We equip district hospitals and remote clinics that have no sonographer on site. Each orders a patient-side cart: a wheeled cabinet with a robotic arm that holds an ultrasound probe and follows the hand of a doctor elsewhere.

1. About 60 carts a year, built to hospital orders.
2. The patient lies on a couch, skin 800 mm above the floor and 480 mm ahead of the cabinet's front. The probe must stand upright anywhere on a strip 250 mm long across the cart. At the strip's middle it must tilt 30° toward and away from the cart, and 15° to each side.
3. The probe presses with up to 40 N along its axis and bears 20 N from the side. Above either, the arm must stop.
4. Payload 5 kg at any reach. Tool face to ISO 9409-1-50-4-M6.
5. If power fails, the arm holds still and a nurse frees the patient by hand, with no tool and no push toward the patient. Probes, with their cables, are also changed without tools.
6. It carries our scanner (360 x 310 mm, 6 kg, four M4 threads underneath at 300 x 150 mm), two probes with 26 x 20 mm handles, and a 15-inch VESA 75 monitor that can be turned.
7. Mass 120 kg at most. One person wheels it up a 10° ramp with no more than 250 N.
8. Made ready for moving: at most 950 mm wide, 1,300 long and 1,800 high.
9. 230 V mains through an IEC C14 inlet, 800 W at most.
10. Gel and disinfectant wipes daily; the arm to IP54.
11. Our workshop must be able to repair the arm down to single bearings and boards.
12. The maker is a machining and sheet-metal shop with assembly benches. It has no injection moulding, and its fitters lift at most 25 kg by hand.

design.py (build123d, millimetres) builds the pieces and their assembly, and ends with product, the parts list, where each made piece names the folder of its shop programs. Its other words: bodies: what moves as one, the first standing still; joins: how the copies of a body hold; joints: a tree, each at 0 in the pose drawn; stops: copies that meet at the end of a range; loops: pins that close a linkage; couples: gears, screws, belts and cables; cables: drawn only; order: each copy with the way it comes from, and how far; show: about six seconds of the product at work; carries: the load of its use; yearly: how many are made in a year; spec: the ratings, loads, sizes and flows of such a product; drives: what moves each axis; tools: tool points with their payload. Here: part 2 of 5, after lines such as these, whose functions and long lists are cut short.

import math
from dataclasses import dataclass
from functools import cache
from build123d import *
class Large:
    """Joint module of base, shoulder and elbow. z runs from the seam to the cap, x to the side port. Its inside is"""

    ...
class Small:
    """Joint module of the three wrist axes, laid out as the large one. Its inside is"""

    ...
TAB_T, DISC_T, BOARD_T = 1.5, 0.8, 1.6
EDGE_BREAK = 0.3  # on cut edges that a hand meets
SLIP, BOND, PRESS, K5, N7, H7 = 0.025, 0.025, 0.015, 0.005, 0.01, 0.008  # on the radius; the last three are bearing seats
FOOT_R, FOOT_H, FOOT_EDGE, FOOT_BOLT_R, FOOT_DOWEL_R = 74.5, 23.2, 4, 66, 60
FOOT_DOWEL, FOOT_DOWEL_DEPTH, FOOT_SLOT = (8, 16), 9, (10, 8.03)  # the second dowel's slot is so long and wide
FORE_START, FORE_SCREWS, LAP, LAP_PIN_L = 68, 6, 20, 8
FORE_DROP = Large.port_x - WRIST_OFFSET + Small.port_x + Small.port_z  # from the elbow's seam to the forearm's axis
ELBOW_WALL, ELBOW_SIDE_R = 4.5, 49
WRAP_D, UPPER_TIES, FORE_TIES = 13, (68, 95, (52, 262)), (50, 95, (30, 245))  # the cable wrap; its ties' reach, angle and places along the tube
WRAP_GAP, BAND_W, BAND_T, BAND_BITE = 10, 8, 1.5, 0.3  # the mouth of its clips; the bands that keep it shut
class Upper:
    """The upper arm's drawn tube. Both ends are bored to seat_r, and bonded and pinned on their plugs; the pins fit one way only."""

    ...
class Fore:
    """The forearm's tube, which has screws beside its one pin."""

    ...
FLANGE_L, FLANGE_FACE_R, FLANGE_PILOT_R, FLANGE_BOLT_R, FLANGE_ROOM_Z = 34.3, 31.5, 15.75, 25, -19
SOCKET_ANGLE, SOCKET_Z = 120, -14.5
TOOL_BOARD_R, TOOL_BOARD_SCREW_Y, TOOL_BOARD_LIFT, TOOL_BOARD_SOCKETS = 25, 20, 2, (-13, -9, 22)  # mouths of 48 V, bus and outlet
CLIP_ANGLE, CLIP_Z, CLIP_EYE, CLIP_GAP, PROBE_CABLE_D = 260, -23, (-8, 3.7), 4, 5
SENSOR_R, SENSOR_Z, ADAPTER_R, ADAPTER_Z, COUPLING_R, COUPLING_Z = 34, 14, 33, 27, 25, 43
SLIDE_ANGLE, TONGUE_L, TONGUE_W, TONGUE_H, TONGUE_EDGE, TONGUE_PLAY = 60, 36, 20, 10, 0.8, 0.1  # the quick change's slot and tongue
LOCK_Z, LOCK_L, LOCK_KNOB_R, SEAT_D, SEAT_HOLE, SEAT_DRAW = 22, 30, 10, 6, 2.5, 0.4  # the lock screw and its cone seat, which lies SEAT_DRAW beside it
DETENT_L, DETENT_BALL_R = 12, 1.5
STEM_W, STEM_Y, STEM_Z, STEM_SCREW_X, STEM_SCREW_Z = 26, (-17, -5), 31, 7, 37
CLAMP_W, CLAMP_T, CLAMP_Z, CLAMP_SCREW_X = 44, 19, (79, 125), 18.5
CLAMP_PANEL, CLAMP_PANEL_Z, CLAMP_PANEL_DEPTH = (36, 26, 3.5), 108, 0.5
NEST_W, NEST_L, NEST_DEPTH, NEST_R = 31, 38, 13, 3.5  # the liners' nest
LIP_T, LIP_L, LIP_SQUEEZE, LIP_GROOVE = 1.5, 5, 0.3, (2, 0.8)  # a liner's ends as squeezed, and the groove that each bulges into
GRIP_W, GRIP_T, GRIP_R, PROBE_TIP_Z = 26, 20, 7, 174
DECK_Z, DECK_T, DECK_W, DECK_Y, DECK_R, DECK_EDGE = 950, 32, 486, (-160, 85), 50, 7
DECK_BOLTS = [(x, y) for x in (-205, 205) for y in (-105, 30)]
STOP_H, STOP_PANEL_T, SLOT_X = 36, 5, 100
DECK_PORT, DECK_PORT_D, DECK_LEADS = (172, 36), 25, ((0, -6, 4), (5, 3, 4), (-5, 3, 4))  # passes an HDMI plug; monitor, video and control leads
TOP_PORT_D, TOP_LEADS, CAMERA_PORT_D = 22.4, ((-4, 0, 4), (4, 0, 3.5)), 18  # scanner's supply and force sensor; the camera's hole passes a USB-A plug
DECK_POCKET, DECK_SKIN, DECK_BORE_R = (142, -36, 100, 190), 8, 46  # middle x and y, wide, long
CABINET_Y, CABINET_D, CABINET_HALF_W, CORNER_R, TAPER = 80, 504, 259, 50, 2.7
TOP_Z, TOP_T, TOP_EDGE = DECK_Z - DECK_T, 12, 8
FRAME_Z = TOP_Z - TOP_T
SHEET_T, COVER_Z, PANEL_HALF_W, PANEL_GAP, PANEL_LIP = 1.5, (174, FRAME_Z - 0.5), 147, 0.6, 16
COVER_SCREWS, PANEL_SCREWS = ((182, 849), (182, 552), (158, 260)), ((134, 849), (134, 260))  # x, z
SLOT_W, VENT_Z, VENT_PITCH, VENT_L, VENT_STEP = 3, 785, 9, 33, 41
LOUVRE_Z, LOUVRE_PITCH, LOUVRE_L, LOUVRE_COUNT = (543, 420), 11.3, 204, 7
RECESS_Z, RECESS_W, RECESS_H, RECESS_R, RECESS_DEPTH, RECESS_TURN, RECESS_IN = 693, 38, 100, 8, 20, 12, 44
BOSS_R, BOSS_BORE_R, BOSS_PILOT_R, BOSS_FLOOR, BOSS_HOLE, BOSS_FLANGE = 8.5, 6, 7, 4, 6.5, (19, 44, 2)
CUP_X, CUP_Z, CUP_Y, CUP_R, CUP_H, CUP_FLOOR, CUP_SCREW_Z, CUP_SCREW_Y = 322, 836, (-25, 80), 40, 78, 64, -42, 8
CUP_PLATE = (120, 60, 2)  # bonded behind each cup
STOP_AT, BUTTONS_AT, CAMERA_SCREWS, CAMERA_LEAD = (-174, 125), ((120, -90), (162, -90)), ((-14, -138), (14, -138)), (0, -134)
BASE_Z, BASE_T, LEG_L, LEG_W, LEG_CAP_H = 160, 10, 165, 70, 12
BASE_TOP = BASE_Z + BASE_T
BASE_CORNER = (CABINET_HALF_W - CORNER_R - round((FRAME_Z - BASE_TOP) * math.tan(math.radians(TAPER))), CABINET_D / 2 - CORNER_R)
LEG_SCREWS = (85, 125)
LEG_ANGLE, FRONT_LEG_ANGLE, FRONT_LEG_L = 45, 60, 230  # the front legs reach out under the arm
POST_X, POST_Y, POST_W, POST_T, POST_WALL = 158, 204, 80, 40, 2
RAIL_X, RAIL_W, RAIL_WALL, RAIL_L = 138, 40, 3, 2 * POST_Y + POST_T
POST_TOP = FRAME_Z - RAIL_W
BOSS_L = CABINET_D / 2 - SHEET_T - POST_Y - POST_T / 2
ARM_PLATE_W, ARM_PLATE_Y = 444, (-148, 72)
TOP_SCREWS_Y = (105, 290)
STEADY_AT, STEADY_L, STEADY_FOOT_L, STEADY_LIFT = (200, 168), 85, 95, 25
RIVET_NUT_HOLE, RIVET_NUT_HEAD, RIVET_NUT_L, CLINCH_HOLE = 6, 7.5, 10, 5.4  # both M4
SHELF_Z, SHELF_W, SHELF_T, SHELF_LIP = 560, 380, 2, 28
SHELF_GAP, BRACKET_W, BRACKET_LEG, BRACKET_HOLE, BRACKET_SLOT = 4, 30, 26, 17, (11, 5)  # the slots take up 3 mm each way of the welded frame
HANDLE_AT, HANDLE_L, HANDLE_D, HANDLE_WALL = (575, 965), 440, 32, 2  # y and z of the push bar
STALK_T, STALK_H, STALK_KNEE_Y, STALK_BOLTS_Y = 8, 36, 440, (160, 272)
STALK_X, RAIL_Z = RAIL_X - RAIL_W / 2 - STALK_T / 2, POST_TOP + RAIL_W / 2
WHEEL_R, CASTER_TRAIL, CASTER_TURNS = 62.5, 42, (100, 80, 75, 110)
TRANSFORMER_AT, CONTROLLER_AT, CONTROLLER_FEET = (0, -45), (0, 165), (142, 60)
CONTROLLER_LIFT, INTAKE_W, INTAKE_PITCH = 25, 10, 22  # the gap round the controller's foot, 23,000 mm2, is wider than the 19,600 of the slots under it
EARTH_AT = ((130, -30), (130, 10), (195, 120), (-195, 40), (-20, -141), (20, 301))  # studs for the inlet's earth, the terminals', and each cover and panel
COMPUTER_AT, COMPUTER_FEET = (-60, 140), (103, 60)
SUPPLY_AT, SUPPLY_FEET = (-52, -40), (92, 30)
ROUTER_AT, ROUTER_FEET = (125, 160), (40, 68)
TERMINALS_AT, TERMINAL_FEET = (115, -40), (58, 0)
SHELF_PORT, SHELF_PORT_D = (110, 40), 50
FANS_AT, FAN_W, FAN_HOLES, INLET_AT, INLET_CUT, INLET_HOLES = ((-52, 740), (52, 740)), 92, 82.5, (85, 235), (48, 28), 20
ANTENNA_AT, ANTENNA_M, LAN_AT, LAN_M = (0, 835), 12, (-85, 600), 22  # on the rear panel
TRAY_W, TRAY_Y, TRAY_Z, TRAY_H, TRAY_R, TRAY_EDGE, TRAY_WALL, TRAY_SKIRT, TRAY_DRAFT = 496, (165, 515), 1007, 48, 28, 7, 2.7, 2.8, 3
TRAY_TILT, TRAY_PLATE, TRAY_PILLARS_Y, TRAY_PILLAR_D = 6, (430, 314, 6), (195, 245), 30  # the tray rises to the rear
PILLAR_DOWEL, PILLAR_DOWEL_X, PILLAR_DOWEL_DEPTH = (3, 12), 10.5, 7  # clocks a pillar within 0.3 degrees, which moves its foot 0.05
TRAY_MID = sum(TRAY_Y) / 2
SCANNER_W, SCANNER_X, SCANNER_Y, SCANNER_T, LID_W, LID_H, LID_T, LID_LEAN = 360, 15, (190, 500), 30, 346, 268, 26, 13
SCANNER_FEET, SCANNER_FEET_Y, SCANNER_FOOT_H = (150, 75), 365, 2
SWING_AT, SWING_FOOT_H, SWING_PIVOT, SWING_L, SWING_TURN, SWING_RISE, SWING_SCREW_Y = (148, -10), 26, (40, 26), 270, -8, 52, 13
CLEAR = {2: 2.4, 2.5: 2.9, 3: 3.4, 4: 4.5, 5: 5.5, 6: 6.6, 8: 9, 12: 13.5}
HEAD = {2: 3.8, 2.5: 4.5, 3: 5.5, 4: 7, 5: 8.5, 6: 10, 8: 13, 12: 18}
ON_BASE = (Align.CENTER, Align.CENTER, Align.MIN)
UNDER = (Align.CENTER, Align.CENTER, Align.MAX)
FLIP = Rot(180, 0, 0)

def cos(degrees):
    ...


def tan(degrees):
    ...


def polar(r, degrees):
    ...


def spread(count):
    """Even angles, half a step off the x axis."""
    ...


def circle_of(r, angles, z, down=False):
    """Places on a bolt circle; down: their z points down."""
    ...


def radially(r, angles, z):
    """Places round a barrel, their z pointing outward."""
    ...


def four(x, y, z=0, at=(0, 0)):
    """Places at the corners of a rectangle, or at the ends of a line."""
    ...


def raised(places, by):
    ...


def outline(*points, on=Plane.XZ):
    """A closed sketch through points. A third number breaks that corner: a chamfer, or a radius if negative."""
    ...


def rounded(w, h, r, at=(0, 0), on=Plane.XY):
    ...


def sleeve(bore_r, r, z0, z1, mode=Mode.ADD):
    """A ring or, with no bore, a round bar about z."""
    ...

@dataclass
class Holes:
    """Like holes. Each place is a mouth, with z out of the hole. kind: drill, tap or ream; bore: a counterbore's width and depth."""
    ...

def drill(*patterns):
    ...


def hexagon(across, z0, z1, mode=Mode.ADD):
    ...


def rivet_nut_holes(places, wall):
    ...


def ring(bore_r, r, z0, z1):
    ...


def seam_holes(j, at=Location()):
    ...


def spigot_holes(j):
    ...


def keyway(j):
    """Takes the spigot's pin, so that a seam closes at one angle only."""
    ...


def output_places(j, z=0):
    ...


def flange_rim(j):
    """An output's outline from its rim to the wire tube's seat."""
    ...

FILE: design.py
# ---------------------------------------------------------------- links

def foot_places(z, down=True):
    return circle_of(FOOT_BOLT_R, spread(4), z, down)


def foot_holes():
    under = -FOOT_H
    return [Holes(foot_places(under), 8, 15, "tap", blind=True),
            Holes(output_places(Large, under), CLEAR[4], FOOT_H + Large.web_t, bore=(8, FOOT_H - 8)),
            Holes(circle_of(FOOT_DOWEL_R, (0,), under, down=True), FOOT_DOWEL[0], FOOT_DOWEL_DEPTH, "ream", blind=True)]


def foot_slot():
    """Points at the round dowel hole, so that it clocks the foot whatever the dowels' distance."""
    with BuildSketch(Plane.XY.offset(-FOOT_H)) as slot:
        with Locations((-FOOT_DOWEL_R, 0)):
            SlotOverall(*FOOT_SLOT)
    return slot.sketch


def make_foot():
    """The output flange of the base joint. It stands on two dowels, by a hole and a slot; four M8 on a 132 circle come from under the deck, so that the base may stand at any angle"""
    j = Large
    with BuildPart() as piece:
        revolve(outline((j.tube_bearing[0] / 2, 0), (31, 0), (31, -FOOT_H, 1), (FOOT_R, -FOOT_H, 0.5), (FOOT_R, -1.5, FOOT_EDGE), (j.r + 0.5, -1.5), (j.r + 0.5, 0, EDGE_BREAK), (j.flange_r, 0), *flange_rim(j)), Axis.Z)
        drill(*foot_holes())
        extrude(foot_slot(), FOOT_DOWEL_DEPTH, mode=Mode.SUBTRACT)
    return piece.part


def lap_pin_places(t, r):
    return [p for z in (LAP / 2, t.length - LAP / 2) for p in radially(r, t.pin_angles, z)]


def tube_pin_holes(t):
    return Holes(lap_pin_places(t, t.r), t.pin_d, t.r - t.bore_r + 0.5, "ream")


def link_tube(t):
    end = [(t.bore_r, LAP + 0.5), (t.seat_r, LAP + 0.5), (t.seat_r, 0, 0.5), (t.r, 0)]
    with BuildPart() as piece:
        revolve(outline(*end, *[(r, t.length - z, *edge) for r, z, *edge in reversed(end)]), Axis.Z)
        drill(tube_pin_holes(t))
    return piece.part


def lap_holes(t, at):
    """A plug's holes; at is where the tube starts."""
    places, wall = lambda angles: [at * p for p in radially(t.seat_r, angles, LAP / 2)], t.seat_r - t.plug_bore_r + 0.5
    return [Holes(places(t.pin_angles), t.pin_d, wall, "ream"), *[Holes(places(spread(FORE_SCREWS)), 3, wall, "tap")] * (t is Fore)]


def tube_end_holes(t):
    return [*spigot_holes(t.joint), *lap_holes(t, Pos(0, 0, t.collar))]


def tube_end(t):
    """Joins a tube to a housing's port."""
    j, end = t.joint, t.collar + LAP
    with BuildPart() as piece:
        revolve(outline((j.spigot_bore_r, -j.spigot_l), (j.spigot_r - SLIP, -j.spigot_l, 0.6), (j.spigot_r - SLIP, 0), (t.collar_r, 0, 0.3), (t.collar_r, t.collar, t.collar_edge),
                        (t.seat_r - BOND, t.collar), (t.seat_r - BOND, end, 0.8), (t.plug_bore_r, end), (t.plug_bore_r, 3), (j.spigot_bore_r, 0)), Axis.Z)
        drill(*tube_end_holes(t))
    return piece.part


def make_upper_tube():
    return link_tube(Upper)


def make_upper_tube_end():
    return tube_end(Upper)


FORE_AXIS = Pos(FORE_START, 0, -FORE_DROP) * Rot(0, 90, 0)  # where the forearm's tube starts, seen from the elbow's seam


def bend(mouth_r, end_r, side_r, inset=0):
    """The elbow's sweep from the joint's mouth to the tube. Heel and throat are quarter ellipses, and the sections between them round."""
    top = -Large.band_w
    rows = [((-mouth_r, top), (mouth_r, top), mouth_r, 1), ((inset - Large.r + 0.2, inset - FORE_DROP - Fore.r), (mouth_r, end_r - FORE_DROP), side_r, math.sqrt(0.5)),
            ((FORE_START, -FORE_DROP - end_r), (FORE_START, end_r - FORE_DROP), end_r, 1)]
    flanks = [Face.make_bezier_surface([[(heel[0], 0, heel[1]), (heel[0], 2 * side * r, heel[1]), (throat[0], 2 * side * r, throat[1]), (throat[0], 0, throat[1])] for heel, throat, r, _ in rows],
                                       [[w, w / 3, w / 3, w] for *_, w in rows]) for side in (-1, 1)]
    ends = [Face(Wire([e.edges().sort_by_distance(at)[0] for e, at in zip(flanks, spots)]))
            for spots in ([(0, side * mouth_r, top) for side in (-1, 1)], [(FORE_START, side * end_r, -FORE_DROP) for side in (-1, 1)])]
    return Solid(Shell(flanks + ends)).fix()


def elbow_outside():
    return bend(Large.r - 0.2, Fore.r, ELBOW_SIDE_R)


def elbow_room():
    return bend(Large.spigot_r - 2, Fore.plug_bore_r, ELBOW_SIDE_R - ELBOW_WALL + 2, ELBOW_WALL - 3)


def lap_places(z):
    return radially(Fore.r, spread(FORE_SCREWS), z)


def make_elbow():
    j = Large
    with BuildPart() as plug:
        revolve(outline((Fore.plug_bore_r, 0), (Fore.seat_r - BOND, 0), (Fore.seat_r - BOND, LAP, 0.8), (Fore.plug_bore_r, LAP)), Axis.Z)
    with BuildPart() as piece:
        add(elbow_outside())
        add(elbow_room(), mode=Mode.SUBTRACT)
        revolve(outline((j.spigot_r, -j.band_w), (j.neck_r, -j.band_w), (j.neck_r, 0), (j.spigot_r, 0, 0.5)), Axis.Z)
        add(FORE_AXIS * plug.part)
        add(keyway(j), mode=Mode.SUBTRACT)
        drill(seam_holes(j), *lap_holes(Fore, FORE_AXIS))
    return piece.part


def forearm_places():
    return lap_places(LAP / 2) + lap_places(Fore.length - LAP / 2)


def forearm_holes():
    return Holes(forearm_places(), CLEAR[3], Fore.r - Fore.bore_r + 0.5, sunk=3)


def make_forearm_tube():
    with BuildPart() as piece:
        add(link_tube(Fore))
        drill(forearm_holes())
    return piece.part


def make_forearm_end():
    return tube_end(Fore)


def clip_mouth(bore_d, gap):
    """Opens a clip toward +x; its flanks lead the cable in."""
    return outline((0, 0), *[polar(bore_d, side * math.degrees(math.asin(gap / bore_d))) for side in (-1, 0, 1)], on=Plane.XY)


def cable_tie(r, reach):
    """A strap round a tube, with an open clip: the soft wrap is pushed in and pulled out by hand, and slides through it."""
    mouth = clip_mouth(WRAP_D + 2, WRAP_GAP)
    with BuildPart() as piece:
        with BuildSketch():
            Circle(r + 1.2)
            Rectangle(reach, 5, align=(Align.MIN, Align.CENTER))
            Circle(r, mode=Mode.SUBTRACT)
            with Locations((reach, 0)):
                Circle(WRAP_D / 2 + 2.2)
                Circle(WRAP_D / 2 + 1, mode=Mode.SUBTRACT)
                add(mouth, mode=Mode.SUBTRACT)
        extrude(amount=2.4, both=True)
    return piece.part


def cable_band(d):
    """A turn of hook-and-loop tape, drawn tight."""
    return ring(d / 2 - BAND_BITE, d / 2 + BAND_T, -BAND_W / 2, BAND_W / 2)


# ---------------------------------------------------------------- tool

SOCKET = radially(Small.r, [SOCKET_ANGLE], SOCKET_Z)[0]
CLIP = radially(Small.r, [CLIP_ANGLE], CLIP_Z)[0]
TOOL_BOARD = Rot(0, 0, SOCKET_ANGLE) * Pos(0, 0, FLANGE_ROOM_Z + TOOL_BOARD_LIFT)  # x toward the socket


def tool_board_places(z):
    return [TOOL_BOARD * Pos(0, side * TOOL_BOARD_SCREW_Y, z) for side in (-1, 1)]


def tool_flange_holes():
    return [Holes(circle_of(FLANGE_BOLT_R, spread(4), -FLANGE_L, down=True), 6, 10.5, "tap", blind=True),
            Holes(circle_of(FLANGE_BOLT_R, [90], -FLANGE_L, down=True), 6, 7, "ream", blind=True),
            seam_holes(Small), Holes([SOCKET], 8, 9, "tap", fine=1), Holes([CLIP], 3, 7.5, "tap", blind=True), Holes(tool_board_places(-TOOL_BOARD_LIFT), 2.5, 5.5, "tap", blind=True)]


def make_tool_flange():
    j, step = Small, 5 - FLANGE_L
    with BuildPart() as piece:
        revolve(outline((0, FLANGE_ROOM_Z), (29, FLANGE_ROOM_Z), (29, -j.band_w), (j.spigot_r, -j.band_w), (j.spigot_r, 0, 0.5), (j.neck_r, 0), (j.neck_r, -j.band_w), (j.r, -j.band_w),
                        (j.r, step, 1.5), (FLANGE_FACE_R, step), (FLANGE_FACE_R, -FLANGE_L, 0.5), (FLANGE_PILOT_R, -FLANGE_L, 0.5), (FLANGE_PILOT_R, 6 - FLANGE_L), (0, 6 - FLANGE_L)), Axis.Z)
        add(keyway(j), mode=Mode.SUBTRACT)
        drill(*tool_flange_holes())
    return piece.part


def make_tool_board():
    with BuildPart() as piece:
        with BuildSketch():
            Circle(TOOL_BOARD_R)
            with GridLocations(0, 2 * TOOL_BOARD_SCREW_Y, 1, 2):
                Circle(1.35, mode=Mode.SUBTRACT)
        extrude(amount=BOARD_T)
    return piece.part


def socket_cap():
    with BuildPart() as piece:
        revolve(outline((4, 2.5), (5.5, 2.5), (5.5, 9.5, 0.8), (0, 9.5), (0, 8), (4, 8)), Axis.Z)
    return piece.part


def cable_clip():
    """Takes the pull of the probe's cable into the flange, before the force sensor. It stays screwed on, and the cable snaps in."""
    mouth = clip_mouth(PROBE_CABLE_D, CLIP_GAP)
    with BuildPart() as piece:
        with BuildSketch(Plane.YZ):
            with Locations((CLIP_EYE[0], 0)):
                Rectangle(4 - CLIP_EYE[0], 1.5, align=Align.MIN)
            with Locations(CLIP_EYE):
                Circle(PROBE_CABLE_D / 2 + 1)
                Circle(PROBE_CABLE_D / 2, mode=Mode.SUBTRACT)
                add(mouth, rotation=90, mode=Mode.SUBTRACT)
        extrude(amount=4, both=True)
        drill(Holes([Pos(0, 0, 1.5)], CLEAR[3], 1.5))
    return piece.part


def tool_socket():
    with BuildPart() as piece:
        sleeve(0, 4, -8, 0)
        hexagon(10, 0, 2.5)
        sleeve(3, 4, 2.5, 8)
    return piece.part


def sensor_places():
    return circle_of(FLANGE_BOLT_R, spread(4), SENSOR_Z - 7)


def force_sensor():
    with BuildPart() as piece:
        revolve(outline((0, -4), (FLANGE_PILOT_R - SLIP, -4, 0.5), (FLANGE_PILOT_R - SLIP, 0), (SENSOR_R, 0, 0.5), (SENSOR_R, 7), (SENSOR_R - 1.5, 7), (SENSOR_R - 1.5, SENSOR_Z),
                        (15, SENSOR_Z), (15, SENSOR_Z - 3), (0, SENSOR_Z - 3)), Axis.Z)
        drill(Holes(raised(sensor_places(), 7), CLEAR[6], SENSOR_Z, bore=(10.5, 7)), Holes(circle_of(FLANGE_BOLT_R, [270], 0, down=True), 6.05, 4.5),
              Holes(adapter_places(SENSOR_Z), 4, 8))
    return piece.part


def adapter_places(z):
    return circle_of(FLANGE_BOLT_R, (15, 105, 195, 285), z)


SLIDE = Rot(0, 0, SLIDE_ANGLE)  # x out of the slot's mouth
TONGUE_Z, SLOT_Z, FLANK_Y = ADAPTER_Z - TONGUE_H, ADAPTER_Z - TONGUE_H - 0.5, (TONGUE_W - TONGUE_PLAY) / 2


def beside_slot(y, z=LOCK_Z + SEAT_DRAW):
    """A place square to the slot: on the lock screw's side, or on the detent's if y is negative."""
    return radially(abs(y), [SLIDE_ANGLE + math.copysign(90, y)], z)[0]


LOCK, DETENT = beside_slot(FLANK_Y - SEAT_D / 2 + SEAT_DRAW, LOCK_Z), beside_slot(-FLANK_Y)


def adapter_holes():
    return [Holes(adapter_places(ADAPTER_Z), CLEAR[4], ADAPTER_Z - SENSOR_Z, bore=(8, 7)),
            Holes([beside_slot(ADAPTER_R, LOCK_Z), beside_slot(-ADAPTER_R)], 5, ADAPTER_R - TONGUE_W / 2 + 0.5, "tap")]


def adapter_blank():
    with BuildPart() as blank:
        revolve(outline((0, SENSOR_Z - 2), (15 - SLIP, SENSOR_Z - 2, 0.4), (15 - SLIP, SENSOR_Z), (ADAPTER_R, SENSOR_Z, 0.4), (ADAPTER_R, ADAPTER_Z, 1), (0, ADAPTER_Z)), Axis.Z)
    return blank.part


def slot_outline():
    length = ADAPTER_R + TONGUE_L
    with BuildSketch(Plane(SLIDE).offset(ADAPTER_Z)) as slot, Locations(((length - TONGUE_L) / 2, 0)):
        SlotOverall(length + TONGUE_PLAY, TONGUE_W)
    return slot.sketch


def make_adapter():
    """Its slot is open to the side and has no undercut. Three turns of the lock screw let a probe that presses on the patient slide or tip out, with the arm braked."""
    with BuildPart() as piece:
        add(adapter_blank())
        extrude(slot_outline(), SLOT_Z - ADAPTER_Z, mode=Mode.SUBTRACT)
        drill(*adapter_holes())
    return piece.part


def lock_screw():
    """z = 0 is the apex of its cone."""
    head = LOCK_L + 0.5
    with BuildPart() as piece:
        revolve(outline((0, 0.5), (2.5, 0.5, 2), (2.5, head), (LOCK_KNOB_R, head, 0.5), (LOCK_KNOB_R, head + 5, 0.5), (0, head + 5)), Axis.Z)
    return piece.part


def detent():
    """Its ball lies in the tongue's cross hole, at z = 0, and keeps the unlocked holder from dropping; about 10 N pushes past it."""
    with BuildPart() as piece:
        revolve(outline((0, 0.2), (2.5, 0.2, 0.5), (2.5, DETENT_L), (0, DETENT_L)), Axis.Z)
        with Locations((0, 0, math.sqrt(DETENT_BALL_R ** 2 - SEAT_HOLE ** 2 / 4))):
            Sphere(DETENT_BALL_R)
        hexagon(2.5, DETENT_L - 2.5, DETENT_L, Mode.SUBTRACT)
    return piece.part


def stem_places(y):
    return [Pos(side * STEM_SCREW_X, y, STEM_SCREW_Z) * Rot(90, 0, 0) for side in (-1, 1)]


def coupling_holes():
    return [Holes(stem_places(STEM_Y[1]), 3, 9, "tap", blind=True), Holes([beside_slot(FLANK_Y)], SEAT_HOLE, TONGUE_W, cone=SEAT_D)]


def tongue_outline():
    """Only its round nose goes home in the slot."""
    with BuildSketch(Plane(SLIDE).offset(TONGUE_Z)) as tongue:
        SlotOverall(TONGUE_L, 2 * FLANK_Y)
        RectangleRounded(TONGUE_L / 2, 2 * FLANK_Y, 3, align=(Align.MIN, Align.CENTER))
    return tongue.sketch


def stem_pocket():
    return rounded(STEM_W + TONGUE_PLAY, STEM_W, 3.5, (0, STEM_Z + STEM_W / 2), Plane.XZ.offset(-STEM_Y[0]))


def coupling_blank(boss_r=0):
    """boss_r: the round from which the tongue is milled."""
    with BuildPart() as blank:
        revolve(outline((0, ADAPTER_Z), (COUPLING_R, ADAPTER_Z, 0.5), (COUPLING_R, COUPLING_Z, 1.5), (0, COUPLING_Z)), Axis.Z)
        if boss_r:
            sleeve(0, boss_r, TONGUE_Z, ADAPTER_Z)
    return blank.part


def make_coupling():
    """The half of the quick change that stays on a probe; the lock screw's cone bears on the far side of its seat only.
    0.8 Nm on the knob draws the faces together with 400 N, which holds 6 Nm; 20 N on the probe's tip asks 3."""
    with BuildPart() as piece:
        add(coupling_blank())
        extrude(tongue_outline(), TONGUE_H)
        chamfer(piece.faces().sort_by(Axis.Z)[0].edges(), TONGUE_EDGE)
        split(bisect_by=Plane.XZ.offset(-STEM_Y[0]), keep=Keep.BOTTOM)
        extrude(stem_pocket(), STEM_Y[0] - STEM_Y[1], mode=Mode.SUBTRACT)
        drill(*coupling_holes())
    return piece.part


CLAMP_MID, CLAMP_L = sum(CLAMP_Z) / 2, CLAMP_Z[1] - CLAMP_Z[0]
WAY_W, WAY_DEPTH = GRIP_W + 2 * LIP_T, GRIP_T / 2 + LIP_T  # where the handle passes a clamp half's ends


def clamp_places(y):
    return [Pos(side * CLAMP_SCREW_X, y, CLAMP_MID) * Rot(-90, 0, 0) for side in (-1, 1)]


def clamp_outline(stem):
    (z0, z1), w, s = CLAMP_Z, CLAMP_W / 2, STEM_W / 2
    neck = [(s, z0, -4.5), (s, STEM_Z, 2.5), (-s, STEM_Z, 2.5), (-s, z0, -4.5)] if stem else []
    return outline((-w, z1, 1), (w, z1, 1), (w, z0, 1), *neck, (-w, z0, 1))


def nest_outline():
    return rounded(NEST_W, NEST_L, NEST_R, (0, CLAMP_MID), Plane.XZ)


def clamp_panel():
    return rounded(*CLAMP_PANEL, (0, CLAMP_PANEL_Z), Plane.XZ.offset(CLAMP_T))


def clamp_half(stem):
    """The halves close on each other, so that the screws' preload stays in the metal."""
    with BuildPart() as piece:
        extrude(clamp_outline(stem), CLAMP_T, dir=(0, -1, 0))
        if stem:
            for y, way in zip(STEM_Y, (Align.MAX, Align.MIN)):
                with Locations((0, y, CLAMP_Z[0])):
                    Box(CLAMP_W, CLAMP_T, CLAMP_Z[0], align=(Align.CENTER, way, Align.MAX), mode=Mode.SUBTRACT)
        extrude(nest_outline(), NEST_DEPTH, mode=Mode.SUBTRACT)
        extrude(rounded(WAY_W, CLAMP_L + 8, 4, (0, CLAMP_MID), Plane.XZ), WAY_DEPTH, mode=Mode.SUBTRACT)
    return piece.part


def clamp_body_holes():
    return [Holes(clamp_places(0), 2.5, 8, "tap", blind=True), Holes(stem_places(STEM_Y[0]), CLEAR[3], STEM_Y[1] - STEM_Y[0])]


def make_clamp_body():
    with BuildPart() as piece:
        add(clamp_half(True))
        extrude(clamp_panel(), -CLAMP_PANEL_DEPTH, mode=Mode.SUBTRACT)
        drill(*clamp_body_holes())
    return piece.part


def clamp_lid_holes():
    return Holes([Rot(0, 0, 180) * p for p in clamp_places(CLAMP_T)], CLEAR[2.5], CLAMP_T, bore=(5, 5))


def make_clamp_lid():
    with BuildPart() as piece:
        add(clamp_half(False))
        drill(clamp_lid_holes())
    return piece.part


def grip_section(z, grown=0):
    return rounded(GRIP_W + 2 * grown, GRIP_T + 2 * grown, GRIP_R + grown, on=Plane.XY.offset(z))


def grip():
    """A probe's handle with its waist."""
    with BuildPart() as handle:
        extrude(grip_section(CLAMP_Z[0] + 1), CLAMP_L)
        with Locations(*[(0, side * GRIP_T / 2, CLAMP_MID) for side in (-1, 1)]):
            Box(GRIP_W, 3, 12, mode=Mode.SUBTRACT)
    return handle.part


def liner_outside():
    with BuildPart() as outside:
        extrude(nest_outline(), NEST_DEPTH)
        with Locations((0, 0, CLAMP_MID)):
            Box(WAY_W, WAY_DEPTH, CLAMP_L, align=(Align.CENTER, Align.MAX, Align.CENTER))
    return outside.part


def make_probe_liner():
    """Silicone of 50 Shore A. It fills its clamp half flush, and a key in the handle's waist takes the probe's thrust. The lips at its ends keep gel out, and press the handle with about 200 N."""
    with BuildPart() as piece:
        add(liner_outside())
        add(grip(), mode=Mode.SUBTRACT)
        for end, inward in zip(CLAMP_Z, (1, -1)):
            extrude(grip_section(end, LIP_SQUEEZE), inward * LIP_L)
            extrude(grip_section(end, -LIP_SQUEEZE), inward * LIP_L, mode=Mode.SUBTRACT)
            extrude(grip_section(end + inward * LIP_L, LIP_GROOVE[1]), inward * LIP_GROOVE[0], mode=Mode.SUBTRACT)
        split(bisect_by=Plane.XZ)
    return piece.part


def probe(convex):
    start = CLAMP_Z[1] + 1
    rows = ((start, GRIP_W, GRIP_T), (start + 8, 31, 22), (start + 22, 31, 21), (start + 34, 42, 22), (PROBE_TIP_Z - 7, 46, 20), (PROBE_TIP_Z, 42, 11))
    if convex:
        rows = ((start, GRIP_W, GRIP_T), (start + 8, 40, 24), (start + 20, 62, 26), (start + 32, 60, 24), (PROBE_TIP_Z - 6, 42, 18), (PROBE_TIP_Z, 16, 10))
    with BuildPart() as piece:
        add(grip())
        loft([rounded(w, t, GRIP_R * t / GRIP_T, on=Plane.XY.offset(z)).face() for z, w, t in rows])
        with Locations((0, 2, CLAMP_Z[0] + 1)):
            Cone(3, 5, 12, align=UNDER)
    return piece.part


# ---------------------------------------------------------------- base and frame; x and y from the cabinet's middle

LEGS = [Pos(x * BASE_CORNER[0], y * BASE_CORNER[1], 0) * Rot(0, 0, y * (90 - x * (90 - angle))) for x in (-1, 1) for y, angle in ((-1, FRONT_LEG_ANGLE), (1, LEG_ANGLE))]
LEG_LENGTHS = [FRONT_LEG_L, LEG_L] * 2
LEG_ENDS = [leg * Pos(length, 0, 0) for leg, length in zip(LEGS, LEG_LENGTHS)]
POSTS = [Pos(x * POST_X, y * POST_Y, 0) * Rot(0, 0, 90 + 90 * y) for x in (-1, 1) for y in (-1, 1)]  # their outer face looks along -y
RAILS = [Pos(x * RAIL_X, 0, RAIL_Z) for x in (-1, 1)]


def on_base(at, feet=None, z=BASE_TOP):
    """Places of a unit's screws on the base or the shelf."""
    middle = (at[0], at[1] - CABINET_Y)
    return four(*feet, z, middle) if feet else [Pos(*middle, z)]


def earth_places():
    return [on_base(at)[0] for at in EARTH_AT]


def leg_screw_places():
    return [leg * Pos(x, 0, BASE_Z) * FLIP for leg in LEGS for x in LEG_SCREWS]


def base_taps():
    return [Holes(raised(LEG_ENDS, BASE_TOP), 12, BASE_T, "tap"), Holes(on_base(TRANSFORMER_AT), 8, BASE_T, "tap"),
            Holes(on_base(CONTROLLER_AT, CONTROLLER_FEET), 5, BASE_T, "tap"), Holes(leg_screw_places(), CLEAR[4], BASE_T)]


def base_outline():
    with BuildSketch(Plane.XY.offset(BASE_Z)) as plate:
        r = CORNER_R + 4
        RectangleRounded(2 * (BASE_CORNER[0] + r), 2 * (BASE_CORNER[1] + r), r)
        for leg, length in zip(LEGS, LEG_LENGTHS):
            with Locations(leg * Pos(length / 2, 0)):
                SlotCenterToCenter(length, LEG_W)
        with Locations(*four(*STEADY_AT)):
            Circle(CLEAR[12] / 2, mode=Mode.SUBTRACT)
        with GridLocations(INTAKE_PITCH, 0, 11, 1), Locations(*on_base(CONTROLLER_AT, z=0)):  # air comes in under the controller
            SlotOverall(180, INTAKE_W, rotation=90, mode=Mode.SUBTRACT)
        with GridLocations(INTAKE_PITCH, 0, 2, 1), Locations(*on_base(TRANSFORMER_AT, (98, 0), 0)):  # and on both sides of the transformer
            SlotOverall(100, INTAKE_W, rotation=90, mode=Mode.SUBTRACT)
    return plate.sketch


def make_base_plate():
    with BuildPart() as piece:
        extrude(base_outline(), BASE_T)
        drill(*base_taps())
    return piece.part


def leg_cap(length):
    half, start, top = LEG_W / 2 + 0.5, CORNER_R + 7, BASE_TOP + LEG_CAP_H
    with BuildPart() as piece:
        with BuildSketch(Plane.XY.offset(BASE_Z - 8)):
            with Locations((length / 2, 0)):
                SlotCenterToCenter(length, 2 * half + 6)
        extrude(amount=top - BASE_Z + 8)
        fillet(piece.faces().sort_by(Axis.Z)[-1].edges(), 4)
        Cylinder(start, 2 * top, align=ON_BASE, mode=Mode.SUBTRACT)
        with BuildSketch():
            with Locations((length / 2, 0)):
                SlotCenterToCenter(length, 2 * half)
        extrude(amount=BASE_TOP, mode=Mode.SUBTRACT)
        with BuildSketch():
            with Locations((length / 2, 0)):
                SlotCenterToCenter(length, 2 * half - 3)
            Circle(start + 3, mode=Mode.SUBTRACT)
            with Locations(*[(x, 0) for x in LEG_SCREWS]):
                Circle(5, mode=Mode.SUBTRACT)
        extrude(amount=top - 3, mode=Mode.SUBTRACT)
        drill(Holes([Pos(x, 0, BASE_TOP) * FLIP for x in LEG_SCREWS], 2.8, LEG_CAP_H - 2))
    return piece.part


def make_leg_cap():
    return leg_cap(LEG_L)


def make_front_leg_cap():
    return leg_cap(FRONT_LEG_L)


def steady_holes():
    return [Holes([Pos(0, 0, 0)], 12, 17, "tap", blind=True), Holes([Pos(0, 0, -STEADY_L) * FLIP], 12, 49, "tap", blind=True)]


def make_steady_post():
    with BuildPart() as piece:
        revolve(outline((0, -STEADY_L), (14, -STEADY_L, 1), (14, 0, 1), (0, 0)), Axis.Z)
        drill(*steady_holes())
    return piece.part


def steady_foot():
    with BuildPart() as piece:
        revolve(outline((0, 0), (22, 0, -2), (22, 7), (8, 18), (8, 24), (6, 24), (6, STEADY_FOOT_L, 1), (0, STEADY_FOOT_L)), Axis.Z)
    return piece.part


def tube(w, h, wall, length):
    with BuildPart() as bar:
        with BuildSketch():
            RectangleRounded(w, h, 2 * wall)
            RectangleRounded(w - 2 * wall, h - 2 * wall, wall, mode=Mode.SUBTRACT)
        extrude(amount=length)
    return bar.part

def post_holes():
    across = {(abs(x - POST_X) * side, z) for x, z in COVER_SCREWS + PANEL_SCREWS for side in (-1, 1)}
    return rivet_nut_holes([Pos(x, -POST_T / 2, z) * Rot(90, 0, 0) for x, z in sorted(across)] + [Pos(0, POST_T / 2, SHELF_Z - SHELF_T - BRACKET_HOLE) * Rot(-90, 0, 0)], POST_WALL)


def make_post():
    with BuildPart() as piece:
        add(Pos(0, 0, BASE_TOP) * tube(POST_W, POST_T, POST_WALL, POST_TOP - BASE_TOP))
        drill(post_holes())
    return piece.part


def rail_holes():
    top = lambda ys: [Pos(0, y - CABINET_Y, RAIL_W / 2) for y in ys]
    swing = [place.position.Y for place in swing_places(0)]
    access = top(swing) + [FLIP * Pos(0, CABINET_Y - y, RAIL_W / 2) for y in (*TRAY_PILLARS_Y, *swing)]  # for the screws of tray and monitor arm, and their key
    handle = [Pos(side * RAIL_W / 2, y - CABINET_Y, 0) * Rot(0, side * 90, 0) for side in (-1, 1) for y in STALK_BOLTS_Y]
    return [Holes(top(TRAY_PILLARS_Y), CLEAR[6], RAIL_WALL), Holes(access, 12, RAIL_WALL), Holes(handle, CLEAR[8], RAIL_WALL), rivet_nut_holes(top(TOP_SCREWS_Y), RAIL_WALL)]


def make_rail():
    with BuildPart() as piece:
        add(Pos(0, RAIL_L / 2, 0) * Rot(90, 0, 0) * tube(RAIL_W, RAIL_W, RAIL_WALL, RAIL_L))
        drill(*rail_holes())
    return piece.part


def stalk_outline():
    """Seen from the side: x is the cart's y, and y the height."""
    start, knee = Vector(STALK_BOLTS_Y[0], RAIL_Z), Vector(STALK_KNEE_Y, RAIL_Z)
    with BuildSketch() as plate:
        for a, b in ((start, knee), (knee, Vector(HANDLE_AT))):
            SlotCenterPoint((a + b) / 2, b, STALK_H)
        with Locations(HANDLE_AT):
            Circle(HANDLE_D / 2 + STALK_T + 1)
            Circle(HANDLE_D / 2 + 0.2, mode=Mode.SUBTRACT)
    return plate.sketch


def stalk_taps():
    return Holes([Pos(y, RAIL_Z, STALK_T) for y in STALK_BOLTS_Y], 8, STALK_T, "tap")


def make_handle_stalk():
    with BuildPart() as piece:
        extrude(stalk_outline(), STALK_T)
        drill(stalk_taps())
    return piece.part


def make_handle_bar():
    with BuildPart() as piece:
        sleeve(HANDLE_D / 2 - HANDLE_WALL, HANDLE_D / 2, -HANDLE_L / 2, HANDLE_L / 2)
    return piece.part


def tube_plug():
    r = HANDLE_D / 2 - HANDLE_WALL
    with BuildPart() as piece:
        revolve(outline((0, 0), (r - 4, 0), (r - 4, -12), (r - 2, -12, 0.8), (r - 2, 0), (HANDLE_D / 2, 0), (HANDLE_D / 2, 5, -3), (0, 5)), Axis.Z)
        for z in (-4, -7, -10):
            sleeve(r - 3, r + 0.04, z, z + 1)
    return piece.part


def arm_plate_outline():
    with BuildSketch(Plane.XY.offset(FRAME_Z)) as plate:
        with Locations((0, sum(ARM_PLATE_Y) / 2)):
            RectangleRounded(ARM_PLATE_W, ARM_PLATE_Y[1] - ARM_PLATE_Y[0], 30)
        Circle(DECK_BORE_R, mode=Mode.SUBTRACT)
        with Locations(*four(SLOT_X, 0, at=(0, DECK_POCKET[1]))):
            SlotOverall(120, 16, rotation=90, mode=Mode.SUBTRACT)
        with Locations(*swing_places(0)):
            Circle(6, mode=Mode.SUBTRACT)
        with Locations(*foot_places(0, down=False)):
            Circle(HEAD[8] / 2 + 1.5, mode=Mode.SUBTRACT)
        SlotCenterPoint((CAMERA_LEAD[0], ARM_PLATE_Y[0]), CAMERA_LEAD, CAMERA_PORT_D + 2, mode=Mode.SUBTRACT)
    return plate.sketch


def arm_plate_taps():
    return Holes([Pos(x, y, TOP_Z) for x, y in DECK_BOLTS], 8, TOP_T, "tap")


def make_arm_plate():
    with BuildPart() as piece:
        extrude(arm_plate_outline(), TOP_T)
        drill(arm_plate_taps())
    return piece.part


def channel(w, deep, t, length):
    """A sheet with both long edges folded down, inside radius t. Its top lies on z = 0, the folds run along x."""
    with BuildPart() as sheet:
        extrude(outline((-w / 2, -deep), (t - w / 2, -deep), (t - w / 2, -t, -t), (w / 2 - t, -t, -t), (w / 2 - t, -deep), (w / 2, -deep), (w / 2, 0, -2 * t), (-w / 2, 0, -2 * t), on=Plane.YZ), length / 2, both=True)
    return sheet.part


SHELF_UNITS = ((COMPUTER_AT, COMPUTER_FEET), (SUPPLY_AT, SUPPLY_FEET), (ROUTER_AT, ROUTER_FEET), (TERMINALS_AT, TERMINAL_FEET))
SHELF_D = 2 * POST_Y - POST_T - 2 * SHELF_GAP
BRACKETS = [post * Pos(0, POST_T / 2, SHELF_Z - SHELF_T) for post in POSTS]
BRACKET_NUT, BRACKET_SCREW = Pos(0, BRACKET_HOLE, 0), Pos(0, SHELF_T, -BRACKET_HOLE) * Rot(-90, 0, 0)


def shelf_nut_holes():
    return Holes([p for at, feet in SHELF_UNITS for p in on_base(at, feet, SHELF_Z)], CLINCH_HOLE, SHELF_T)


def shelf_places():
    return [bracket * BRACKET_NUT * Pos(0, 0, SHELF_T) for bracket in BRACKETS]


def shelf_cuts():
    with BuildSketch() as cuts:
        with Locations(*on_base(SHELF_PORT, z=0)):
            Circle(SHELF_PORT_D / 2)
        with Locations(*[(p.position.X, p.position.Y) for p in shelf_places()]):
            SlotOverall(*BRACKET_SLOT, rotation=90)
    return cuts.sketch


def make_shelf():
    with BuildPart() as piece:
        add(Pos(0, 0, SHELF_Z) * Rot(0, 0, 90) * channel(SHELF_W, SHELF_LIP, SHELF_T, SHELF_D))
        extrude(shelf_cuts(), SHELF_Z, mode=Mode.SUBTRACT)
        drill(shelf_nut_holes())
    return piece.part


def bracket_nut_hole():
    return Holes([BRACKET_NUT], CLINCH_HOLE, SHELF_T)


def make_shelf_bracket():
    t, leg = SHELF_T, BRACKET_LEG
    with BuildPart() as piece:
        extrude(outline((0, -leg), (t, -leg), (t, -t, -t), (leg, -t), (leg, 0), (0, 0, -2 * t), on=Plane.YZ), BRACKET_W / 2, both=True)
        with BuildSketch(Plane(BRACKET_SCREW)):
            SlotOverall(*BRACKET_SLOT)
        extrude(amount=-t, mode=Mode.SUBTRACT)
        drill(bracket_nut_hole())
    return piece.part


# ---------------------------------------------------------------- covers; their blanks are deburred by brush, all edges rounded to EDGE_BREAK

SIDE = Pos(CABINET_HALF_W, 0, FRAME_Z) * Rot(0, TAPER, 0)  # the right cover's leaning face: x out of it, z up it
FRONT_Y = -CABINET_D / 2


def down_side(z):
    """How far down the leaning face a height lies."""
    return (z - FRAME_Z) / math.cos(math.radians(TAPER))


def side_skin(inset):
    section = rounded(2 * CABINET_HALF_W - 2 * inset, CABINET_D - 2 * inset, CORNER_R - inset, (-CABINET_HALF_W, 0), Plane(SIDE * Pos(0, 0, 40)))
    return extrude(section, -FRAME_Z, mode=Mode.PRIVATE)


RECESS = SIDE * Pos(-RECESS_IN, FRONT_Y, down_side(RECESS_Z)) * Rot(0, 0, RECESS_TURN) * Rot(90, 0, 0)  # z out of the corner
MIRROR_RECESS = SIDE * Pos(-RECESS_IN, -FRONT_Y, down_side(RECESS_Z)) * Rot(0, 0, -RECESS_TURN) * Rot(-90, 0, 0)


def face_places(screws, back=0):
    """Screws through the front and rear faces, right of the middle."""
    return [Pos(x, side * (FRONT_Y + back), z) * Rot(side * 90, 0, 0) for side in (1, -1) for x, z in screws]


def inside_cover(y, z):
    """A place on the side cover's inner face; its z points into the cabinet."""
    return SIDE * Pos(-SHEET_T, y, down_side(z)) * Rot(0, -90, 0)


def cup_places(ys):
    return [inside_cover(y + side * CUP_SCREW_Y, CUP_Z + CUP_SCREW_Z) for y in ys for side in (-1, 1)]


RIGHT_CUPS, LEFT_CUPS = [CUP_Y[0] - CABINET_Y], [CABINET_Y - y for y in CUP_Y]


def side_cover(recess, cups):
    with BuildPart() as piece:
        add(side_skin(0))
        add(side_skin(SHEET_T), mode=Mode.SUBTRACT)
        with Locations((PANEL_HALF_W + PANEL_GAP, 0, COVER_Z[0])):
            Box(CABINET_HALF_W, 2 * CABINET_D, COVER_Z[1] - COVER_Z[0], align=(Align.MIN, Align.CENTER, Align.MIN), mode=Mode.INTERSECT)
        extrude(rounded(RECESS_W, RECESS_H, RECESS_R, on=Plane(recess)), RECESS_DEPTH, both=True, mode=Mode.SUBTRACT)
        drill(Holes(face_places(COVER_SCREWS), 2 * BOSS_PILOT_R, 2 * SHEET_T), Holes(cup_places(cups), 4, SHEET_T))
    return piece.part


def make_right_cover():
    return side_cover(RECESS, RIGHT_CUPS)


def make_left_cover():
    """Drawn on the right; it stands turned by half a turn."""
    return side_cover(MIRROR_RECESS, LEFT_CUPS)


def make_recess():
    wall, face = 2, Plane(RECESS)
    with BuildPart() as piece:
        extrude(rounded(RECESS_W + 16, RECESS_H + 16, RECESS_R + 8, on=face), RECESS_DEPTH, both=True)
        add(side_skin(SHEET_T + wall), mode=Mode.SUBTRACT)
        extrude(rounded(RECESS_W + 2 * wall, RECESS_H + 2 * wall, RECESS_R + wall, on=face), -RECESS_DEPTH - wall)
        add(side_skin(SHEET_T), mode=Mode.INTERSECT)
        with BuildPart(mode=Mode.SUBTRACT) as hollow:
            extrude(rounded(RECESS_W, RECESS_H, RECESS_R, on=face), RECESS_DEPTH, both=True)
            fillet(hollow.faces().sort_by(Axis(face.origin, face.z_dir))[0].edges(), 4)
    return piece.part


def panel_cuts(rear):
    """Slots and holes of a panel as seen from outside: x across, y the height."""
    with BuildSketch() as cuts:
        with Locations(*[(x, z) for x, z in PANEL_SCREWS], *[(-x, z) for x, z in PANEL_SCREWS]):
            Circle(BOSS_PILOT_R)
        for top in LOUVRE_Z[rear:]:
            with Locations(*[(0, top - k * LOUVRE_PITCH) for k in range(LOUVRE_COUNT)]):
                SlotOverall(LOUVRE_L, SLOT_W)
        if rear:
            for x, z in FANS_AT:
                with Locations((x, z)):
                    with GridLocations(0, 8, 1, 9):
                        SlotOverall(72, 4)
                    with GridLocations(FAN_HOLES, FAN_HOLES, 2, 2):
                        Circle(CLEAR[4] / 2)
            for at, m in ((ANTENNA_AT, ANTENNA_M), (LAN_AT, LAN_M)):
                with Locations(at):
                    Circle(m / 2 + 0.2)
            with Locations(*four(STALK_X, 0, at=(0, COVER_Z[1]))):
                RectangleRounded(STALK_T + 4, 2 * RAIL_W, 2)
        else:
            with Locations(INLET_AT):  # IEC 60320 C14 module
                RectangleRounded(*INLET_CUT, 2)
                with GridLocations(0, 2 * INLET_HOLES, 1, 2):
                    Circle(CLEAR[3] / 2)
            half = (VENT_L - VENT_STEP / 2)
            with Locations((0, VENT_Z - VENT_PITCH)):
                with GridLocations(VENT_STEP, 2 * VENT_PITCH, 5, 2):
                    SlotOverall(VENT_L, SLOT_W)
                with GridLocations(VENT_STEP, 0, 4, 1):
                    SlotOverall(VENT_L, SLOT_W)
                with GridLocations(4 * VENT_STEP + VENT_L - half, 0, 2, 1):
                    SlotOverall(half, SLOT_W)
    return cuts.sketch


PANEL = Pos(0, FRONT_Y, 0) * Rot(90, 0, 0)  # x across, y up, z out of the cabinet


def panel(rear):
    with BuildPart() as piece:
        add(Pos(0, sum(COVER_Z) / 2, 0) * Rot(0, 0, 90) * channel(2 * PANEL_HALF_W, PANEL_LIP, SHEET_T, COVER_Z[1] - COVER_Z[0]))
        extrude(panel_cuts(rear), 2 * SHEET_T, both=True, mode=Mode.SUBTRACT)
    return piece.part


def make_front_panel():
    return panel(False)


def make_rear_panel():
    return panel(True)


def make_screw_boss():
    """Bonded behind a cover's hole. Its cone springs the thin cover over the post, and the screw floats 1.25 each way in it."""
    deep = SHEET_T + BOSS_L
    with BuildPart() as piece:
        revolve(outline((0, 0), (BOSS_PILOT_R - 0.1, 0), (BOSS_PILOT_R - 0.1, -SHEET_T), (BOSS_R, -SHEET_T), (BOSS_R, -deep, 2), (0, -deep)), Axis.Z)
        extrude(rounded(*BOSS_FLANGE[:2], 6, on=Plane.XY.offset(-SHEET_T)), -BOSS_FLANGE[2])
        drill(Holes([Location()], BOSS_HOLE, deep, bore=(2 * BOSS_BORE_R, deep - BOSS_FLOOR)))
    return piece.part


def top_places():
    return [Pos(side * RAIL_X, y, TOP_Z) for side in (-1, 1) for y in TOP_SCREWS_Y]


def pillar_places(z):
    return [Pos(side * RAIL_X, y, z) for side in (-1, 1) for y in TRAY_PILLARS_Y]


def top_outline():
    with BuildSketch(Plane.XY.offset(FRAME_Z)) as plate:
        with Locations((0, CABINET_Y)):
            RectangleRounded(2 * CABINET_HALF_W, CABINET_D, CORNER_R)
        with Locations((0, sum(ARM_PLATE_Y) / 2)):
            RectangleRounded(ARM_PLATE_W + 2, ARM_PLATE_Y[1] - ARM_PLATE_Y[0] + 2, 31, mode=Mode.SUBTRACT)
        with Locations(*pillar_places(0)):
            Circle(15.5, mode=Mode.SUBTRACT)
        with Locations(STOP_AT, (0, TRAY_PILLARS_Y[1])):  # the 22 mm hole of the stop button; the scanner's leads
            Circle(TOP_PORT_D / 2, mode=Mode.SUBTRACT)
    return plate.sketch


def top_holes():
    return Holes(top_places(), CLEAR[4], TOP_T, sunk=4)


def top_pockets():
    """From below, with their depths: the stop button takes a thin panel, and the deck must bear on steel, not on the cover over the rails."""
    under = Plane.XY.offset(FRAME_Z)
    with BuildSketch(under) as stop:
        with Locations(STOP_AT):
            Circle(18)
    return [(stop.sketch, TOP_T - STOP_PANEL_T), *[(rounded(RAIL_W + 10, 30, 7, (side * RAIL_X, DECK_Y[1] - 7), under), 1) for side in (-1, 1)]]


def make_top_cover():
    with BuildPart() as piece:
        extrude(top_outline(), TOP_T)
        fillet(piece.faces().sort_by(Axis.Z)[-1].outer_wire().edges(), TOP_EDGE)
        for pocket, depth in top_pockets():
            extrude(pocket, depth, mode=Mode.SUBTRACT)
        drill(top_holes())
    return piece.part


def deck_outline():
    return rounded(DECK_W, DECK_Y[1] - DECK_Y[0], DECK_R, (0, sum(DECK_Y) / 2), Plane.XY.offset(TOP_Z))


def deck_pockets():
    x, y, w, length = DECK_POCKET
    return [rounded(w, length, 12, (side * x, y), Plane.XY.offset(TOP_Z)) for side in (-1, 1)]


def swing_places(z):
    return [Pos(RAIL_X, SWING_AT[1] + side * SWING_SCREW_Y, z) for side in (-1, 1)]


def deck_holes():
    top = lambda spots: [Pos(x, y, DECK_Z) for x, y in spots]
    return [Holes(top(DECK_BOLTS), CLEAR[8], DECK_T, bore=(14, 9)), Holes(foot_places(DECK_Z, down=False), CLEAR[8], DECK_T),
            Holes(circle_of(FOOT_DOWEL_R, (0, 180), DECK_Z), FOOT_DOWEL[0], FOOT_DOWEL[1] / 2, "ream", blind=True),
            Holes(top(BUTTONS_AT), 19, DECK_SKIN, "tap", fine=1), Holes(swing_places(DECK_Z), CLEAR[6], DECK_SKIN),
            Holes(top([CAMERA_LEAD]), CAMERA_PORT_D, DECK_T), Holes(top(CAMERA_SCREWS), 3, 8, "tap", blind=True), Holes(top([DECK_PORT]), DECK_PORT_D, DECK_SKIN)]


def make_deck():
    with BuildPart() as piece:
        extrude(deck_outline(), DECK_T)
        chamfer(piece.faces().sort_by(Axis.Z)[-1].edges(), DECK_EDGE)
        for pocket in deck_pockets():
            extrude(pocket, DECK_T - DECK_SKIN, mode=Mode.SUBTRACT)
        sleeve(0, DECK_BORE_R, TOP_Z, DECK_Z, Mode.SUBTRACT)
        drill(*deck_holes())
    return piece.part


CUP_REACH = CUP_X - CABINET_HALF_W - (CUP_Z + CUP_SCREW_Z - FRAME_Z) * tan(TAPER)  # from the cup's axis to the cover
CUP_WALL = Pos(-CUP_REACH, 0, CUP_SCREW_Z) * Rot(0, TAPER, 0)


def cable_slit(mode=Mode.SUBTRACT):
    with Locations((0, 0, -CUP_H / 2)):
        Box(2 * CUP_R, 9, 2 * CUP_H, align=(Align.MIN, Align.CENTER, Align.CENTER), mode=mode)


def make_cup():
    """A probe cup with its bracket and, below, a hook for the probe's cable."""
    with BuildPart() as bracket:
        extrude(rounded(28, 22, 4, on=Plane(CUP_WALL * Rot(0, 90, 0) * Rot(0, 0, 90))), CUP_REACH - 20)
        extrude(outline((0, -10), (0, -68, -5), (38, -68, -9), (38, -46, -2), (32, -46, -2), (32, -61, -4), (8, -61, -4), (8, -10), on=Plane(CUP_WALL * Rot(90, 0, 0))), 8, both=True)
        drill(Holes([CUP_WALL * Pos(0, side * CUP_SCREW_Y, 0) * Rot(0, -90, 0) for side in (-1, 1)], 2.8, 15))
    with BuildPart() as piece:
        revolve(outline((0, -CUP_H), (CUP_R - 8, -CUP_H, -5), (CUP_R - 4, -18), (CUP_R, -15, -2), (CUP_R, 0, -1), (0, 0)), Axis.Z)
        add(bracket.part)
        revolve(outline((0, 1), (CUP_R - 5, 1), (CUP_R - 5, 0), (CUP_R - 9.5, -CUP_FLOOR - 3), (CUP_R - 14, -CUP_FLOOR - 3), (CUP_R - 14, -CUP_H), (0, -CUP_H)), Axis.Z, mode=Mode.SUBTRACT)
        cable_slit()
    return piece.part


def cup_plate_outline():
    with BuildSketch() as plate:
        RectangleRounded(*CUP_PLATE[:2], 8)
        with GridLocations(0, 2 * CUP_SCREW_Y, 1, 2):
            Circle(2, mode=Mode.SUBTRACT)
    return plate.sketch


def make_cup_plate():
    """Spreads a hand's load on a cup over the thin cover."""
    with BuildPart() as piece:
        extrude(cup_plate_outline(), CUP_PLATE[2])
    return piece.part


def make_cup_liner():
    with BuildPart() as piece:
        revolve(outline((CUP_R - 5.3, 0), (CUP_R - 1.5, 0), (CUP_R - 1.5, 2.5, -1), (CUP_R - 7.3, 2.5, -2), (CUP_R - 11.6, -CUP_FLOOR), (21.5, -CUP_FLOOR), (21.5, -CUP_FLOOR - 3), (CUP_R - 9.8, -CUP_FLOOR - 3)), Axis.Z)
        cable_slit()
    return piece.part


# ---------------------------------------------------------------- tray

TRAY_UNDER = TRAY_Z - TRAY_WALL
TILTED = Pos(0, TRAY_Y[0], TRAY_Z) * Rot(TRAY_TILT, 0, 0) * Pos(0, -TRAY_Y[0], -TRAY_Z)


def pillar_length(y):
    return TRAY_Z - FRAME_Z + (y - TRAY_Y[0]) * tan(TRAY_TILT) - (TRAY_WALL + TRAY_PLATE[2]) / cos(TRAY_TILT)


def pillar_top(y):
    return Pos(0, 0, pillar_length(y)) * Rot(TRAY_TILT, 0, 0)


def tray_pillar_holes(y):
    return [Holes([pillar_top(y)], 6, 14, "tap", blind=True), Holes([FLIP], 6, 20, "tap", blind=True),
            Holes([pillar_top(y) * Pos(PILLAR_DOWEL_X, 0)], PILLAR_DOWEL[0], PILLAR_DOWEL_DEPTH, "ream", blind=True, bottomed=True)]


def tray_pillar(y):
    with BuildPart() as piece:
        sleeve(0, TRAY_PILLAR_D / 2, 0, pillar_length(y) + TRAY_PILLAR_D)
        split(bisect_by=Plane(pillar_top(y)), keep=Keep.BOTTOM)
        drill(*tray_pillar_holes(y))
    return piece.part


def make_short_tray_pillar():
    return tray_pillar(TRAY_PILLARS_Y[0])


def make_long_tray_pillar():
    return tray_pillar(TRAY_PILLARS_Y[1])


def pillar_feet(y):
    return [Pos(side * RAIL_X, y, FRAME_Z) for side in (-1, 1)]


def tray_screw_places(lift=0):
    """Over the pillars, in the tray's own frame."""
    return [TILTED.inverse() * foot * pillar_top(y) * Pos(0, 0, TRAY_PLATE[2] + lift) for y in TRAY_PILLARS_Y for foot in pillar_feet(y)]


def tray_dowel_places(lift=0):
    return [place * Pos(PILLAR_DOWEL_X, 0) for place in tray_screw_places(lift)]


def scanner_places(z, x=SCANNER_X):
    return four(*SCANNER_FEET, z, (x, SCANNER_FEET_Y))


def tray_plate_outline():
    with BuildSketch(Plane.XY.offset(TRAY_UNDER - TRAY_PLATE[2])) as plate:
        with Locations((0, TRAY_MID)):
            RectangleRounded(*TRAY_PLATE[:2], 20)
        with Locations((0, TRAY_MID + 40)):
            RectangleRounded(200, 160, 20, mode=Mode.SUBTRACT)
        with Locations((0, TRAY_PILLARS_Y[1])):
            Circle(11, mode=Mode.SUBTRACT)
    return plate.sketch


def tray_plate_holes():
    return [Holes(tray_screw_places(), CLEAR[6], TRAY_PLATE[2], sunk=6), Holes(scanner_places(TRAY_UNDER), CLEAR[4], TRAY_PLATE[2]),
            Holes(tray_dowel_places(), PILLAR_DOWEL[0] + 0.1, TRAY_PLATE[2])]


def make_tray_plate():
    with BuildPart() as piece:
        extrude(tray_plate_outline(), TRAY_PLATE[2])
        drill(*tray_plate_holes())
    return piece.part


def tray_body(inside, deep=TRAY_H):
    """The sheet is a touch thicker down the skirt than on top."""
    flare, inset = (deep - TRAY_H) * tan(TRAY_DRAFT) - inside * TRAY_SKIRT, inside * TRAY_WALL
    with BuildPart() as body:
        extrude(rounded(TRAY_W + 2 * flare, TRAY_Y[1] - TRAY_Y[0] + 2 * flare, TRAY_R + flare, (0, TRAY_MID), Plane.XY.offset(TRAY_Z - deep)), deep - inset, taper=TRAY_DRAFT)
        fillet(body.faces().sort_by(Axis.Z)[-1].edges(), TRAY_EDGE - inset)
    return body.part


def tray_holes():
    return [Holes(scanner_places(TRAY_Z), CLEAR[4], TRAY_WALL), Holes([Pos(0, TRAY_PILLARS_Y[1], TRAY_Z)], 22, TRAY_WALL)]


def make_tray():
    with BuildPart() as piece:
        add(tray_body(inside=False))
        add(tray_body(inside=True), mode=Mode.SUBTRACT)
        drill(*tray_holes())
    return piece.part


# ---------------------------------------------------------------- bought units of the cart

def block(w, d, h, r, at=(0, 0, 0), edge=0, mode=Mode.ADD):
    """A box with round upright corners, standing on at."""
    with BuildPart() as box:
        extrude(rounded(w, d, r, at[:2], Plane.XY.offset(at[2])), h)
        if edge:
            fillet(box.faces().sort_by(Axis.Z)[-1].edges(), edge)
    add(box.part, mode=mode)


def pin(d, length, at, mode=Mode.ADD):
    with Locations(at):
        Cylinder(d / 2, length, mode=mode)


ACROSS = Rot(90, 0, 0)
ALONG = Rot(0, 90, 0)
AXLE = Pos(CASTER_TRAIL, 0, WHEEL_R)


def caster_stem():
    with BuildPart() as piece:
        sleeve(0, 6, BASE_Z, BASE_TOP)
        hexagon(24, BASE_Z - 6, BASE_Z)
        revolve(outline((0, BASE_Z - 6), (8, BASE_Z - 6), (8, BASE_Z - 36), (11, BASE_Z - 36), (11, BASE_Z - 42), (0, BASE_Z - 42)), Axis.Z)
    return piece.part


def caster_fork():
    with BuildPart() as piece:
        sleeve(0, 23, 130, BASE_Z - 6.05)
        extrude(outline((-20, 135), (-20, 62, -20), (CASTER_TRAIL + 22, 34, -20), (CASTER_TRAIL + 48, 100, -20), (20, 135)), 12, both=True)
        extrude(outline((CASTER_TRAIL + 36, 96), (CASTER_TRAIL + 78, 100, -2), (CASTER_TRAIL + 78, 107, -2), (CASTER_TRAIL + 30, 112)), 11, both=True)  # brake pedal
        revolve(outline((0, BASE_Z), (8.05, BASE_Z), (8.05, BASE_Z - 35.95), (11.05, BASE_Z - 35.95), (11.05, BASE_Z - 42.05), (0, BASE_Z - 42.05)), Axis.Z, mode=Mode.SUBTRACT)
        pin(12.1, 30, AXLE * ACROSS, Mode.SUBTRACT)
    return piece.part


def caster_wheels():
    half = [(6, 12.05), (12, 12.05), (12, 14), (52, 14), (52, 35), (48, 37), (20, 39, -6), (17, 37), (0, 36)]
    with BuildPart() as piece:
        revolve(outline(*half, *[(r, -z, *edge) for r, z, *edge in reversed(half)]), Axis.Z)
    return piece.part


def caster_tyre():
    with BuildPart() as piece:
        revolve(outline((52, 14), (WHEEL_R, 14, -4), (WHEEL_R, 36, -5), (52, 36)), Axis.Z)
    return piece.part


def unit(w, d, h, feet, m, ribs=0):
    """A cased unit on a foot plate with its screw holes."""
    with BuildPart() as piece:
        block(max(w, 2 * feet[0] + 14), max(d, 2 * feet[1] + 14), 2, 4)
        block(w, d, h - 2, 5, (0, 0, 2), 2)
        if ribs:
            with Locations((0, 0, h)), GridLocations(w / (ribs + 2), 0, ribs, 1):
                Box(w / ribs / 2, d - 24, 12, mode=Mode.SUBTRACT)
        drill(Holes(four(*feet, 2), CLEAR[m], 2))
    return piece.part


def transformer():
    with BuildPart() as piece:
        revolve(outline((4.5, 0), (80, 0, -18), (80, 80, -18), (50, 80), (46, 83), (18, 83), (14, 78), (4.5, 78)), Axis.Z)
    return piece.part


def fan():
    with BuildPart() as piece:
        block(FAN_W, FAN_W, 25, 6)
        sleeve(17, 44, 0, 25, Mode.SUBTRACT)
        with Locations((0, 0, 12)), PolarLocations(30.5, 7):
            Box(29, 20, 1.5, rotation=(40, 0, 0))
        drill(Holes(four(FAN_HOLES / 2, FAN_HOLES / 2, 25), 4.3, 25))
    return piece.part


def inlet():
    with BuildPart() as piece:
        block(INLET_CUT[0] + 4, 2 * INLET_HOLES + 10, 3, 4)
        block(INLET_CUT[0] - 0.6, INLET_CUT[1] - 0.6, 50, 2, (0, 0, -50))
        block(24, 19, 17, 3, (-9, 0, -14), mode=Mode.SUBTRACT)
        block(11, 18, 3, 1, (15, 0, 3))
        drill(Holes([Pos(0, side * INLET_HOLES, 3) for side in (-1, 1)], CLEAR[3], 3))
    return piece.part


def antenna():
    with BuildPart() as piece:
        revolve(outline((0, -12), (ANTENNA_M / 2, -12), (ANTENNA_M / 2, 0), (30, 0), (27, 28, -10), (0, 28)), Axis.Z)
    return piece.part
